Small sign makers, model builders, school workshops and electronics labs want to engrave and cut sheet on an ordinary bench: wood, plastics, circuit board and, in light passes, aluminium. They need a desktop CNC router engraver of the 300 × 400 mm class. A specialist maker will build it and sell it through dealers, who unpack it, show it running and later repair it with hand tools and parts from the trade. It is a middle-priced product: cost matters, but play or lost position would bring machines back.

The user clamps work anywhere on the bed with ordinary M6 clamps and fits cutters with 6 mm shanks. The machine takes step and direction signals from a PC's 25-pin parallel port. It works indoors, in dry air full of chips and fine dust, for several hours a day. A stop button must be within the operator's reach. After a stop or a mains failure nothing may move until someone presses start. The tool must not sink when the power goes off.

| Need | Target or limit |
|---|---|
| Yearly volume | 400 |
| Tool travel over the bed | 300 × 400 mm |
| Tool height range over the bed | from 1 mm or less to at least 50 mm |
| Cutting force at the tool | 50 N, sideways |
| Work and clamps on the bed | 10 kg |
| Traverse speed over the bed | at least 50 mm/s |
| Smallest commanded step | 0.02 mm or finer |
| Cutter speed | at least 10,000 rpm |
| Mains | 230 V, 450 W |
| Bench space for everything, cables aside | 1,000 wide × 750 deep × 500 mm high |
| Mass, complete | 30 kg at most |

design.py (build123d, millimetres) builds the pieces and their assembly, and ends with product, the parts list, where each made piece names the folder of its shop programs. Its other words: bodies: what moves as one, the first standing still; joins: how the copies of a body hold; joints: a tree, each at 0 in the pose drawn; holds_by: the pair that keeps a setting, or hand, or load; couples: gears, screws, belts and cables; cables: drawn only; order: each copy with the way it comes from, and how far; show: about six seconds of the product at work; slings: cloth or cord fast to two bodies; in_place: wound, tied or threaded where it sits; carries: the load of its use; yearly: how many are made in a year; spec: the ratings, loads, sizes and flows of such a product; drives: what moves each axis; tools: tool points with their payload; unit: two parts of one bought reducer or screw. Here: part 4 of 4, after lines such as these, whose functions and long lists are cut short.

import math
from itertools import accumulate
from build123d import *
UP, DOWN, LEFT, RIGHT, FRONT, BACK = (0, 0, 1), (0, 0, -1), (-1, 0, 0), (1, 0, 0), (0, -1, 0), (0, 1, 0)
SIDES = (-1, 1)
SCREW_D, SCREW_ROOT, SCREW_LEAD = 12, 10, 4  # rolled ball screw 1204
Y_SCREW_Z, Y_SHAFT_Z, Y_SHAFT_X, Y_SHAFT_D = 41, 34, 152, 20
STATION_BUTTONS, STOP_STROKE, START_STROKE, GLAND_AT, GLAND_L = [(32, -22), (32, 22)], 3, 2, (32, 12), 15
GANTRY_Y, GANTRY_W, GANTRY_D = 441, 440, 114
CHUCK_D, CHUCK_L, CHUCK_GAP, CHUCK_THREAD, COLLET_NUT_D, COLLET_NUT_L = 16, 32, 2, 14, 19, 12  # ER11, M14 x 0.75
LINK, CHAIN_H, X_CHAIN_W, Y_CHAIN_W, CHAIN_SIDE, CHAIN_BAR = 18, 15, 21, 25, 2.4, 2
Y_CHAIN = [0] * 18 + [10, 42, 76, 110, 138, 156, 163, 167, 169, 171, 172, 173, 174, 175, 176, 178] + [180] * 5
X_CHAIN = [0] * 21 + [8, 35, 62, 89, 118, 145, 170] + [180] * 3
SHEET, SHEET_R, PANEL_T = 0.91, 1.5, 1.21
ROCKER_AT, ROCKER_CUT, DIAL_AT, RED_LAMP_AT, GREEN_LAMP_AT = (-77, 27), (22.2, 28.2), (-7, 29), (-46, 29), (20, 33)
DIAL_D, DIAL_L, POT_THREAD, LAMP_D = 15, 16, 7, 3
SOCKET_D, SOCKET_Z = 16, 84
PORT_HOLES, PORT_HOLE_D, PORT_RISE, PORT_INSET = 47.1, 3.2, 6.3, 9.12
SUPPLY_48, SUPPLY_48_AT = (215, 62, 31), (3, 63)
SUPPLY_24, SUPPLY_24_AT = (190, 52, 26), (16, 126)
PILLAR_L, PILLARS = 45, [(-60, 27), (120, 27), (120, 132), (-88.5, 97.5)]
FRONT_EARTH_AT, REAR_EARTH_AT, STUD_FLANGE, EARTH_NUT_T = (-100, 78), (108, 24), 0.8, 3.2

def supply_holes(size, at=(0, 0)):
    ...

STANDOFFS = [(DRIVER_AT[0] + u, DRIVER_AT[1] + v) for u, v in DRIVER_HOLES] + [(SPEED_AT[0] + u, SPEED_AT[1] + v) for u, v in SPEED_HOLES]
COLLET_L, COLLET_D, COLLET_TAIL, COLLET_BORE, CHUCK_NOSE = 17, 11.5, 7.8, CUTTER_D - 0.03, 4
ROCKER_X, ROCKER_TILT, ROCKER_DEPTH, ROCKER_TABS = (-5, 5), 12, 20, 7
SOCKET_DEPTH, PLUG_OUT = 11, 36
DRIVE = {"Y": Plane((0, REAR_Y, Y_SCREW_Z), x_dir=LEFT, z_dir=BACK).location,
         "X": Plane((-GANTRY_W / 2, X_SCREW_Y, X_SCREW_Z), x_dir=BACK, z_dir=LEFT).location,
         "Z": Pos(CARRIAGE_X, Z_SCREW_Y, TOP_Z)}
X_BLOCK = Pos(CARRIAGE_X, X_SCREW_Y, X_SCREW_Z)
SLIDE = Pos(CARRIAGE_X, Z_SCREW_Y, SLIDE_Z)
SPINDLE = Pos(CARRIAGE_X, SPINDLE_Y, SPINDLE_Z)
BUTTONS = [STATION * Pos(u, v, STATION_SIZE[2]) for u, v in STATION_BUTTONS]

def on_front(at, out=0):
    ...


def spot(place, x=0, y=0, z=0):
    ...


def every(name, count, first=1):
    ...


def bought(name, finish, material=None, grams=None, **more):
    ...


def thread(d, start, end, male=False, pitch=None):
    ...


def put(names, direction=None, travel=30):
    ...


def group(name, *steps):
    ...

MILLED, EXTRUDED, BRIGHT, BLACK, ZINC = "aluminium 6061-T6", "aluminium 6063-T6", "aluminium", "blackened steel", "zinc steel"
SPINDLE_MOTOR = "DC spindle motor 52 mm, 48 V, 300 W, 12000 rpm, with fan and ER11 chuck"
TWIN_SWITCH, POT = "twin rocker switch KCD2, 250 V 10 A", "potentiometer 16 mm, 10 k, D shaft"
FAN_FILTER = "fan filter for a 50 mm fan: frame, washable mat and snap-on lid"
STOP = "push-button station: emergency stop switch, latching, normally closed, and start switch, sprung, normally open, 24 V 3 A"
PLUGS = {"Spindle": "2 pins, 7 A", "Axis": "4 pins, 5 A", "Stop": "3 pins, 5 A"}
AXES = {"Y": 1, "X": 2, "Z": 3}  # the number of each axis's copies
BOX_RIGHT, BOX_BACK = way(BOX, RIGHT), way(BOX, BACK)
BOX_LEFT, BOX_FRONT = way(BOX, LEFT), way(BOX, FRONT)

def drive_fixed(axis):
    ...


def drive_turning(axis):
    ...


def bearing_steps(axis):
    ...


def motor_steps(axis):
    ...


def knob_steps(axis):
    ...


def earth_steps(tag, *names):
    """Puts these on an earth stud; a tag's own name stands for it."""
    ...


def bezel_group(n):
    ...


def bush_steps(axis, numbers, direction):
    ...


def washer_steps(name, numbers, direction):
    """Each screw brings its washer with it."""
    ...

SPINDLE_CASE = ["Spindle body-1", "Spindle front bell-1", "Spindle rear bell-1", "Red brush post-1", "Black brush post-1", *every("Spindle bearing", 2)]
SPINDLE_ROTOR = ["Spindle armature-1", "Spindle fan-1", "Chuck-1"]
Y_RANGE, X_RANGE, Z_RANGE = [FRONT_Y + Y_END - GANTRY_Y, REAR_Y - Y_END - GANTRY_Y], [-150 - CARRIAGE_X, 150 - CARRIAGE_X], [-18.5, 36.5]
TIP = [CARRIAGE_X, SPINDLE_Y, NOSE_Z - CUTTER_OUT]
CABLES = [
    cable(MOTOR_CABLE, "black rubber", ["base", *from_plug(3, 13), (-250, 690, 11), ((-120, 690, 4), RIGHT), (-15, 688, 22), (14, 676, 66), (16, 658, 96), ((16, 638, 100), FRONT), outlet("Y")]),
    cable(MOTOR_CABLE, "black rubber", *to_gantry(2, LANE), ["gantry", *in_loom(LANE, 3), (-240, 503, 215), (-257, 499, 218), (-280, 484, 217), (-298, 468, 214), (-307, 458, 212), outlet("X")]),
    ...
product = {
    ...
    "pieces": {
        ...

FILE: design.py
        "Spindle rear bell": bought(SPINDLE_MOTOR, BRIGHT, "aluminium A380", 45),
        "Spindle bearing": bought(SPINDLE_MOTOR, "steel", "bearing steel 100Cr6", 12),
        "Red brush post": bought(SPINDLE_MOTOR, "#c04050 plastic", "bakelite", 4),
        "Black brush post": bought(SPINDLE_MOTOR, "black plastic", "bakelite", 4),
        "Spindle armature": bought(SPINDLE_MOTOR, "steel", "steel C45", 300),
        "Spindle fan": bought(SPINDLE_MOTOR, "black plastic", "PA6", 18),
        "Chuck": bought(SPINDLE_MOTOR, BLACK, "alloy steel 42CrMo4", 35, threads=[thread(CHUCK_THREAD, (0, 0, CHUCK_NOSE), (0, 0, COLLET_NUT_L + 3), True, 0.75)]),
        "Collet": bought("collet ER11, 6", "steel", "spring steel", 5),
        "Collet nut": bought("collet nut ER11-A, M14 x 0.75", BLACK, "alloy steel 42CrMo4", 11, threads=[thread(CHUCK_THREAD, (0, 0, COLLET_NUT_L), (0, 0, 3), pitch=0.75)]),
        "Cutter": bought("carbide router bit 6 x 57, two flutes", "steel", "tool steel O1"),
        "Y drag chain": bought(f"drag chain 10 x 20, pitch 18, bars snap open, {len(Y_CHAIN)} links with end links", "black plastic", "PA6", 120),
        "X drag chain": bought(f"drag chain 10 x 16, pitch 18, bars snap open, {len(X_CHAIN)} links with end links", "black plastic", "PA6", 90),
        "Buffer": bought("rubber buffer ring 16 x 32 x 10", "black rubber", "rubber NBR"),
        "Y buffer": bought("rubber buffer ring 20 x 40 x 11", "black rubber", "rubber NBR"),
        "Y shaft washer": bought("small washer ISO 7092 M8", ZINC, "mild steel S235"),
        "Cable tie": bought("cable tie 2.5 x 100", "white plastic", "PA6", flexible=True),
        "Foot": bought("rubber foot 20 x 7 with steel washer", "black rubber", "rubber"),

        "Box foot": bought("self-adhesive rubber foot 22 x 18", "#d8d8dc plastic", "rubber"),
        "Spindle supply": bought("power supply 230 V to 48 V 7.3 A 350 W, slim, closed", BRIGHT, "aluminium 5052-H32", 680, threads=[thread(3, (u, v, 0), (u, v, 6)) for u, v in supply_holes(SUPPLY_48)]),
        "Drive supply": bought("power supply 230 V to 24 V 6.3 A 150 W, slim, closed", BRIGHT, "aluminium 5052-H32", 420, threads=[thread(3, (u, v, 0), (u, v, 6)) for u, v in supply_holes(SUPPLY_24)]),
        "Pillar": bought(f"hexagon spacer M3 x {PILLAR_L}, tapped through", "brass", "brass C360", threads=[thread(3, (0, 0, 0), (0, 0, PILLAR_L))]),
        "Driver chip": bought("stepper driver chip TB6560AHQ, 34 V 3.5 A", "black plastic", "PPS-GF40", 9),
        "Twin switch": bought(TWIN_SWITCH, "black plastic", "PA6 V0", 14), "Rocker": bought(TWIN_SWITCH, "#b01020 plastic", "PC V0", 2),
        "Potentiometer": bought(POT, ZINC, "steel DC01", 6, threads=[thread(POT_THREAD, (0, 0, 4), (0, 0, -PANEL_T), True, 0.75)]),
        "Potentiometer shaft": bought(POT, BRIGHT, MILLED, 2),
        "Potentiometer nut": bought("panel nut M7 x 0.75", ZINC, "mild steel S235", threads=[thread(POT_THREAD, (0, 0, 0), (0, 0, 2), pitch=0.75)]),
        "Dial": bought("push-on control knob 15 x 16 for a 6 mm D shaft", "black plastic", "ABS"),
        "Red lamp": bought("LED 3", "#a01020 plastic"), "Green lamp": bought("LED 3", "#18a060 plastic"),
        "Mains inlet": bought("mains inlet IEC C14, snap-in, 250 V 10 A, with fuse T5A", "black plastic", "PA6 V0", 16),
        "Stop switch": bought(STOP, "yellow plastic", "ABS V0", 85), "Stop button": bought(STOP, "red plastic", "PC V0", 6), "Start button": bought(STOP, "green plastic", "PC V0", 2),
        "Contactor": bought("mini contactor, 3 poles 230 V 9 A and 1 auxiliary contact, coil 24 V DC 3 W with suppressor", "grey plastic", "PA6 V0", 175),
        **{f"{name} socket": bought(f"panel socket GX16, {pins}", "chrome", "zinc", 9, threads=[thread(SOCKET_D, (0, 0, 3 - SOCKET_DEPTH), (0, 0, 0), True, 1), thread(SOCKET_D, (0, 0, 8), (0, 0, 2), True, 1)])
           for name, pins in PLUGS.items()},
        **{f"{name} plug": bought(f"cable plug GX16 with cable clamp, {pins}", "chrome", "zinc", 16, threads=[thread(SOCKET_D, (0, 0, 3), (0, 0, 8), pitch=1)]) for name, pins in PLUGS.items()},
        "Panel nut": bought("panel nut M16 x 1", "chrome", "brass C360", threads=[thread(SOCKET_D, (0, 0, 0), (0, 0, 3), pitch=1)]),
        "Fan": bought("fan 50 x 50 x 10, 24 V 2 W", "black plastic", "PBT-GF30", 20),
        "Filter frame": bought(FAN_FILTER, "black plastic", "ABS V0"), "Filter mat": bought(FAN_FILTER, "grey plastic"), "Filter lid": bought(FAN_FILTER, "black plastic", "ABS V0"),
        "Edge grommet": bought("self-adhesive edge grommet strip for 1.2 sheet", "black rubber", "rubber EPDM"),
        "Bezel insert": {"bought": "INSERT M3x4"},
        "Parallel port": bought("D-sub plug DB25, right-angled, for a board", ZINC, "PBT-GF30", 12, threads=[thread(3, (s * PORT_HOLES / 2, 0, 0), (s * PORT_HOLES / 2, 0, -4)) for s in SIDES]),
        "Jack screw": bought("D-sub jack screw M3 x 6", ZINC, "brass C360", threads=[thread(3, (0, 0, -6), (0, 0, 0), True)]),
        **{name: bought(f"weld stud M4 x 8, {metal}", finish, material, threads=[thread(4, (0, 0, 8), (0, 0, STUD_FLANGE), True)])
           for name, metal, finish, material in (("Cover earth stud", "steel", "steel", "mild steel S235"), ("Panel earth stud", "aluminium", BRIGHT, "aluminium 5052-H32"))},
        "Earth tag": bought("earth ring terminal M4", "brass", "brass C260"),

        **{name: bought(size, BLACK) for name, size in {
            "Y shaft screw": "ISO4762 M8x25", "X shaft screw": "ISO4762 M6x25", "Z shaft screw": "ISO4762 M5x25", "Clamp screw": "ISO4762 M6x30", "Motor screw": "ISO4762 M5x16",
            "Block screw": "ISO4762 M5x20", "Saddle screw": "ISO4762 M5x20", "Upright screw": "ISO4762 M5x25", "Bracket side screw": "ISO4762 M5x16", "Bracket foot screw": "ISO7380 M5x16",
            "Top plate screw": "ISO4762 M4x16", "Bottom plate screw": "ISO4762 M4x20", "Ball nut screw": "ISO4762 M3x8", "Foot screw": "ISO4762 M4x12",
            "Coupling set screw": "ISO4026 M4x6", "Knob set screw": "ISO4026 M4x8", "Bushing set screw": "ISO4026 M4x8",
            "Chain tray screw": "ISO10642 M3x5", "Chain end screw": "ISO10642 M3x8", "Chain top screw": "ISO10642 M3x8", "Chain hanger screw": "ISO10642 M3x10"}.items()},

        **{name: bought(size, ZINC) for name, size in {
            "Tray screw": "ISO4762 M4x16", "Rail screw": "ISO4762 M4x12", "Bed screw": "ISO4762 M4x12", "Back plate screw": "ISO7380 M4x10", "Dust cover screw": "ISO4762 M3x6",
            "Adjusting nut": "ISO4035 M6", "Lock nut": "ISO4035 M6", "Bearing nut": "ISO4035 M8x1", "Chain hanger nut": "ISO10511 M3", "Fan nut": "ISO10511 M3",
            "X shaft washer": "ISO7089 M6", "Z shaft washer": "ISO7089 M5", "Tray washer": "ISO7089 M4", "Rail washer": "ISO7089 M4",
            "Arm screw": "ISO7380 M4x12", "Arm nut": "ISO10511 M4", "Station screw": "ISO7380 M4x12", "Station nut": "ISO10511 M4", "Contactor screw": "ISO7380 M4x12", "Contactor nut": "ISO10511 M4",
            "Earth stud": "ISO7380 M4x16", "Earth screw": "ISO7380 M4x10", "First earth nut": "ISO4032 M4", "Earth nut": "ISO10511 M4", "Standoff": "STANDOFF M3x8",
            **dict.fromkeys(("Hanger screw", "Supply screw", "Pillar screw", "Deck screw", "Board screw", "Heat sink screw"), "ISO7045 M3x6"),
            "Chip screw": "ISO7045 M3x8", "Fan screw": "ISO7045 M3x20", "Base screw": "ISO7045 M3x5", "Cover screw": "ISO7045 M3x5", "Panel screw": "TAPPING 2.9x9.5"}.items()},
        **{name: {"bought": "ISO2338 4x12"} for name in ("Block dowel", "Upright dowel", "Plate dowel", "Saddle dowel")},
    },
    # The machine's screws, set screws, posts and bearing nuts go in with medium thread locker
    "bodies": {
        "base": ["Front plate-1"],
        "gantry": ["Cross member-1", "Nut block-1", "Y ball nut-1", "Left upright-1", "Right upright-1", "Back plate-1", "Dust cover-1", "X drag chain-1", *drive_fixed("X"),
                   *every("Y block", 2), *every("Y bushing", 4), *every("Y bushing cage", 4), *every("Y circlip", 4), *every("Block screw", 12), *every("Ball nut screw", 4),
                   *every("Block dowel", 2), *every("Upright dowel", 3), *every("Upright screw", 6), *every("Foot bracket", 2), *every("Bracket foot screw", 4), *every("Bracket side screw", 4),
                   *every("X shaft", 2), *every("Buffer", 2), *every("X shaft screw", 4), *every("Back plate screw", 4), *every("Dust cover screw", 4),
                   *every("X shaft washer", 4), *every("Chain end screw", 2), *every("Chain top screw", 2)],
        "carriage": ["X block-1", "X ball nut-1", "Top plate-1", "Bottom plate-1", "Chain hanger-1", *drive_fixed("Z"),
                     *every("X bushing", 4), *every("X bushing cage", 4), *every("X circlip", 4), *every("Ball nut screw", 4, 5), *every("Plate dowel", 4),
                     *every("Top plate screw", 4), *every("Bottom plate screw", 4), *every("Z shaft", 2), *every("Z shaft screw", 4), *every("Hanger screw", 2),
                     *every("Chain hanger screw", 2), *every("Chain hanger nut", 2), *every("Z shaft washer", 4), "Cable tie-1"],
        "slide": ["Z slide-1", "Z ball nut-1", "Spindle saddle-1", "Clamp cap-1", *SPINDLE_CASE, *every("Z bushing", 2), *every("Z bushing cage", 2), *every("Bushing set screw", 2),
                  *every("Ball nut screw", 4, 9), *every("Saddle dowel", 2), *every("Saddle screw", 2), *every("Clamp screw", 4)],
        "spindle": [*SPINDLE_ROTOR, "Collet-1", "Collet nut-1", "Cutter-1"],
        **{f"{axis} screw": drive_turning(axis) for axis in AXES},
        "dial": ["Potentiometer shaft-1", "Dial-1"],
        "drive rocker": ["Rocker-1"],
        "spindle rocker": ["Rocker-2"],
        "stop button": ["Stop button-1"],
        "start button": ["Start button-1"],
    },
    "joins": [
        *[[f"End strip-{n + 3 * k}", f"Bed plank-{n}", "glue"] for n in (1, 2, 3) for k in (0, 1)],
        *[[name, "Y block-1", "press"] for name in every("Block dowel", 2)],
        *[[name, "Cross member-1", "press"] for name in every("Upright dowel", 2)], ["Upright dowel-3", "Right upright-1", "press"],
        *[[name, "X block-1", "press"] for name in every("Plate dowel", 4)],
        *[[name, "Z slide-1", "press"] for name in every("Saddle dowel", 2)],
        *[[f"Y circlip-{n}", f"Y block-{2 - n % 2}", "snap"] for n in (1, 2, 3, 4)],
        *[[name, "X block-1", "snap"] for name in every("X circlip", 4)],
        *[[name, "X shaft-2", "press"] for name in every("Buffer", 2)],
        *[[f"Y buffer-{n}", f"Y shaft-{shaft}", "press"] for n, shaft in enumerate((1, 2, 2, 1), 1)],
        ["Spindle body-1", "Clamp cap-1", "clamp"],
        ["Cutter-1", "Collet-1", "clamp"],  # the nut closes the collet in the chuck's taper
        *[[name, "Box base-1", "glue"] for name in every("Box foot", 4)],
        *[[name, "Board deck-1", "press"] for name in every("Standoff", len(STANDOFFS))],
        *[[name, "Driver board-1", "solder"] for name in ("Parallel port-1", *every("Driver chip", 3))],
        *[[name, f"Bezel-{k // 4 + 1}", "press"] for k, name in enumerate(every("Bezel insert", 8))],  # knurled, and set in hot
        ["Edge grommet-1", "Board deck-1", "glue"],
        ["Cover earth stud-1", "Box cover-1", "weld"], ["Panel earth stud-1", "Front panel-1", "weld"],
        ["Dial-1", "Potentiometer shaft-1", "press"],
        ["Twin switch-1", "Front panel-1", "snap"], ["Mains inlet-1", "Rear panel-1", "snap"],
        ["Filter lid-1", "Filter frame-1", "snap"], ["Filter mat-1", "Filter lid-1", "press"],
        ["Red lamp-1", "Front panel-1", "glue"], ["Green lamp-1", "Front panel-1", "glue"],
    ],
    "joints": [
        {"name": "Y", "type": "slide", "on": "base", "moves": "gantry", "at": [0, GANTRY_Y, Y_SHAFT_Z], "axis": BACK, "range": Y_RANGE},
        {"name": "X", "type": "slide", "on": "gantry", "moves": "carriage", "at": spot(X_BLOCK), "axis": RIGHT, "range": X_RANGE},
        {"name": "Z", "type": "slide", "on": "carriage", "moves": "slide", "at": spot(SLIDE), "axis": UP, "range": Z_RANGE},
        {"name": "spindle", "type": "hinge", "on": "slide", "moves": "spindle", "at": spot(SPINDLE), "axis": DOWN},
        *[{"name": f"{axis} screw", "type": "hinge", "on": body, "moves": f"{axis} screw", "at": spot(DRIVE[axis]), "axis": direction}
          for axis, body, direction in (("Y", "base", BACK), ("X", "gantry", RIGHT), ("Z", "carriage", UP))],
        {"name": "dial", "type": "hinge", "on": "base", "moves": "dial", "at": spot(on_front(DIAL_AT)), "axis": BOX_BACK, "range": [-150, 150], "holds_by": ["Potentiometer-1", "Potentiometer shaft-1"]},
        *[{"name": name, "type": "hinge", "on": "base", "moves": name, "at": spot(on_front(ROCKER_AT), x), "axis": BOX_RIGHT, "range": [0, 2 * ROCKER_TILT], "holds_by": ["Twin switch-1", f"Rocker-{n}"]}
          for n, name, x in zip((1, 2), ("drive rocker", "spindle rocker"), ROCKER_X)],
        *[{"name": f"{name.lower()} button", "type": "slide", "on": "base", "moves": f"{name.lower()} button", "at": spot(place), "axis": DOWN, "range": [0, stroke], "holds_by": ["Stop switch-1", f"{name} button-1"]}
          for name, place, stroke in zip(("Stop", "Start"), BUTTONS, (STOP_STROKE, START_STROKE))],
    ],
    "couples": [{"follows": f"{axis} screw", "drive": axis, "ratio": -360 / SCREW_LEAD, "between": [f"{axis} ball screw-1", f"{axis} ball nut-1"], "unit": True} for axis in AXES],
    # 1 N m holding and 0.35 N m running, through a 4 mm lead at 90%. Half steps of 0.01; 5.8 kHz at 58 mm/s, of the 15 that the drivers take.
    # Switched off, Z stays up: its weight gives 0.01 N m against the motor's detent of 0.035.
    "drives": [*[{"joint": axis, "by": [f"Stepper stator-{n}", f"Stepper rotor-{n}"], "rated": 490, "peak": 1400, "speed": 17 if axis == "Z" else 58} for axis, n in AXES.items()],
               {"joint": "spindle", "by": ["Spindle body-1", "Spindle armature-1"], "rated": 0.18, "peak": 0.28, "speed": 72000}],
    "tools": [{"on": "Cutter-1", "at": TIP, "payload_kg": 5}],
    "slings": [["Y drag chain-1", "base", "gantry"], ["X drag chain-1", "gantry", "carriage"]],
    "cables": CABLES,
    "carries": [{"on": every("Bed plank", 3), "newtons": 100}],
    "order": [
        put("Front plate-1"), put(every("Y shaft", 2), BACK), *washer_steps("Y shaft", (1, 2), FRONT), put(every("Y buffer", 2), BACK, 530),
        group("left Y block", put("Y block-1"), put(every("Block dowel", 2), UP), *bush_steps("Y", (1,), FRONT), *bush_steps("Y", (3,), BACK)),
        group("right Y block", put("Y block-2"), *bush_steps("Y", (2,), FRONT), *bush_steps("Y", (4,), BACK)),
        put("@left Y block", BACK, 130), put("@right Y block", BACK, 130),
        put("Cross member-1", UP), put(every("Upright dowel", 2), UP),
        group("Y nut", put("Nut block-1"), put(["Y ball screw-1", "Y ball nut-1"], BACK, 510), put(every("Ball nut screw", 4), BACK)),
        put("@Y nut", BACK, 550), put(every("Y buffer", 2, 3), BACK),
        put("Rear plate-1", BACK, 40), *washer_steps("Y shaft", (3, 4), BACK), *bearing_steps("Y"),
        put(every("Block screw", 12), UP),  # by now shaft and screw have placed the right block and the nut block
        *motor_steps("Y"), *knob_steps("Y"),
        group("gantry",
              put("X block-1"), put(every("Plate dowel", 2), UP), put(every("Plate dowel", 2, 3), DOWN),
              *bush_steps("X", (1, 2), LEFT), *bush_steps("X", (3, 4), RIGHT),
              put(["X ball screw-1", "X ball nut-1"], RIGHT, 400), put(every("Ball nut screw", 4, 5), RIGHT),
              put(every("X shaft", 2), LEFT, 160), put("Buffer-1", LEFT), put("Buffer-2", RIGHT),
              put("Left upright-1", LEFT, 40), *washer_steps("X shaft", (1, 2), LEFT), put("Dust cover-1", FRONT, 80), put(every("Dust cover screw", 2), RIGHT),
              put("Right upright-1", RIGHT), *washer_steps("X shaft", (3, 4), RIGHT), put(every("Dust cover screw", 2, 3), LEFT), put("Upright dowel-3", DOWN),
              *bearing_steps("X"),
              put("Bottom plate-1", DOWN), put(every("Bottom plate screw", 4), DOWN),
              put(every("Z shaft", 2), UP, 140), *washer_steps("Z shaft", (3, 4), DOWN),
              group("Z slide",
                    put("Z slide-1"), *[put([f"Z bushing-{n}", f"Z bushing cage-{n}"], UP, 70) for n in (1, 2)], put(every("Bushing set screw", 2), FRONT),
                    put(every("Saddle dowel", 2), FRONT), put(["Z ball screw-1", "Z ball nut-1"], DOWN, 150), put(every("Ball nut screw", 4, 9), DOWN)),
              put("@Z slide", UP, 160),
              put("Top plate-1", UP, 50), put(every("Top plate screw", 4), UP), *washer_steps("Z shaft", (1, 2), UP),
              *bearing_steps("Z"), *motor_steps("Z"), *motor_steps("X"), *knob_steps("X")),
        put("@gantry", UP, 60), put(every("Upright screw", 6), DOWN),
        put(every("Foot bracket", 2), FRONT, 120), put(every("Bracket side screw", 2), LEFT), put(every("Bracket side screw", 2, 3), RIGHT), put(every("Bracket foot screw", 4), UP),
        put("Side rail-1", LEFT, 50), put("Chain tray-1", LEFT), *washer_steps("Tray", (1, 2), LEFT),
        group("right rail", put("Side rail-2"), put("Station arm-1", RIGHT), put(every("Arm screw", 2), RIGHT), put(every("Arm nut", 2), LEFT, 40),
              put(["Stop switch-1", "Stop button-1", "Start button-1"], RIGHT), put(every("Station screw", 2), RIGHT, 60), put(every("Station nut", 2), LEFT, 40)),
        put("@right rail", RIGHT, 50), *washer_steps("Rail", (1, 2), RIGHT),
        put(every("Foot", 5), DOWN), put(every("Foot screw", 5), DOWN), put("Arm nut-3", UP),
        *[step for n in (1, 2, 3) for step in (put(f"Bed plank-{n}", FRONT, 590), put(every("Bed screw", 4, 4 * n - 3), UP))],
        put(every("End strip", 3), FRONT), put(every("End strip", 3, 4), BACK),
        put("Back plate-1", BACK, 50), put(every("Back plate screw", 4), BACK),
        put("Spindle saddle-1", FRONT), put(every("Saddle screw", 2), FRONT, 45),
        group("spindle", put(SPINDLE_CASE + SPINDLE_ROTOR), put("Collet-1", DOWN, 20), put("Collet nut-1", DOWN, 15), put("Cutter-1", DOWN)),
        put("@spindle", FRONT, 60), put("Clamp cap-1", FRONT, 40), put(every("Clamp screw", 4), FRONT, 40),
        put("Y drag chain-1", LEFT, Y_CHAIN_W + 2), put(every("Chain tray screw", 2), UP, 20), put(every("Chain end screw", 2), LEFT),
        put("X drag chain-1", BACK, 40), put(every("Chain top screw", 2), UP, 20),
        put("Chain hanger-1", UP), put(every("Hanger screw", 2), UP), put(every("Chain hanger screw", 2), DOWN, 22), put(every("Chain hanger nut", 2), UP), *knob_steps("Z"),
        {"put": ["Cable tie-1"], "in_place": "tied"},
        group("control box",
              put("Box base-1"), put("Earth stud-1", DOWN), *earth_steps("inlet", "inlet", "First earth nut-1", "to supplies", "to rear", "to shell", "Earth nut-1"),
              put(["Spindle supply-1", "Drive supply-1"], UP, 40), put(every("Supply screw", 8), DOWN),
              put(every("Pillar", 4), UP, 40), put(every("Pillar screw", 4), DOWN),
              group("deck",
                    put("Board deck-1"), put(every("Standoff", len(STANDOFFS)), DOWN), put("Edge grommet-1", BOX_LEFT, 10), put("Heat sink-1", UP, 40), put(every("Heat sink screw", 2), DOWN),
                    put("Contactor-1", UP, 50), put(every("Contactor screw", 2), UP, 50), put(every("Contactor nut", 2), DOWN),
                    group("driver board", put("Driver board-1"), put("Parallel port-1", UP)),
                    put("@driver board", UP, 50), put("Speed board-1", UP, 50), put(every("Board screw", len(STANDOFFS)), UP),
                    put(every("Driver chip", 3), UP, 40), put(every("Chip screw", 6), BOX_BACK, 12)),  # screwed to the sink first, then soldered through the deck's windows
              put("@deck", UP, 60), put(every("Deck screw", 4), UP),
              bezel_group(1), put("@bezel 1", BOX_FRONT), bezel_group(2), put("@bezel 2", BOX_BACK), put(every("Base screw", 4), DOWN), put(every("Box foot", 4), DOWN),
              group("front panel",
                    put("Front panel-1"), *earth_steps("front", "Panel earth stud-1", "front", "Earth nut-3"),
                    put(["Twin switch-1", *every("Rocker", 2)], BOX_FRONT), put(["Potentiometer-1", "Potentiometer shaft-1"], BOX_BACK),
                    put("Potentiometer nut-1", BOX_FRONT), put("Dial-1", BOX_FRONT), put(["Red lamp-1", "Green lamp-1"], BOX_BACK)),
              put("@front panel", BOX_FRONT), put(every("Panel screw", 4), BOX_FRONT),
              group("rear panel",
                    put("Rear panel-1"), *earth_steps("to machine", "to machine", "Earth screw-1"), *earth_steps("rear", "rear", "Earth nut-4"),
                    put("Mains inlet-1", BOX_BACK), put(["Stop socket-1", "Spindle socket-1", *every("Axis socket", 3)], BOX_BACK),
                    put(every("Panel nut", 5), BOX_FRONT, 35), put("Fan-1", BOX_FRONT), put("Filter frame-1", BOX_BACK), put(every("Fan screw", 4), BOX_BACK), put(every("Fan nut", 4), BOX_FRONT),
                    put(["Filter mat-1", "Filter lid-1"], BOX_BACK)),
              put("@rear panel", BOX_BACK, 40), put(every("Panel screw", 6, 5), BOX_BACK), put(every("Jack screw", 2), BOX_BACK),
              group("cover", put("Box cover-1"), *earth_steps("cover", "Cover earth stud-1", "cover", "Earth nut-2")),
              put("@cover", UP, 110), put(every("Cover screw", 2), BOX_LEFT), put(every("Cover screw", 2, 3), BOX_RIGHT),
              put(["Stop plug-1", "Spindle plug-1", *every("Axis plug", 3)], BOX_BACK)),
        put("@control box", LEFT, 100), *earth_steps("machine", "machine", "Earth screw-2"),
    ],
    "show": [
        {"move": {"drive rocker": 2 * ROCKER_TILT, "start button": START_STROKE}, "seconds": 0.3},
        {"move": {"start button": 0, "spindle rocker": 2 * ROCKER_TILT, "dial": 120, "Z": 30}, "seconds": 0.6},
        {"move": {"X": -10, "Y": -20, "spindle": 1080}, "seconds": 0.6},
        {"move": {"Z": -16, "spindle": 2160}, "seconds": 0.5},
        {"move": {"X": -190, "spindle": 4320}, "seconds": 1, "steady": True},
        {"move": {"Y": -170, "spindle": 6480}, "seconds": 1, "steady": True},
        {"move": {"X": -10, "spindle": 8640}, "seconds": 1, "steady": True},
        {"move": {"Y": -20, "spindle": 10800}, "seconds": 1, "steady": True},
        {"move": {"Z": 30, "spindle": 11880}, "seconds": 0.5},
        {"move": {"X": 0, "Y": 0, "Z": 0, "spindle": 12600}, "seconds": 0.7},
    ],
    "spec": {"grams": 23700, "volts": 230, "watts": 450,
             "loads": [{"on": "Cutter-1", "newtons": 50, "way": RIGHT, "at": TIP}]},
}
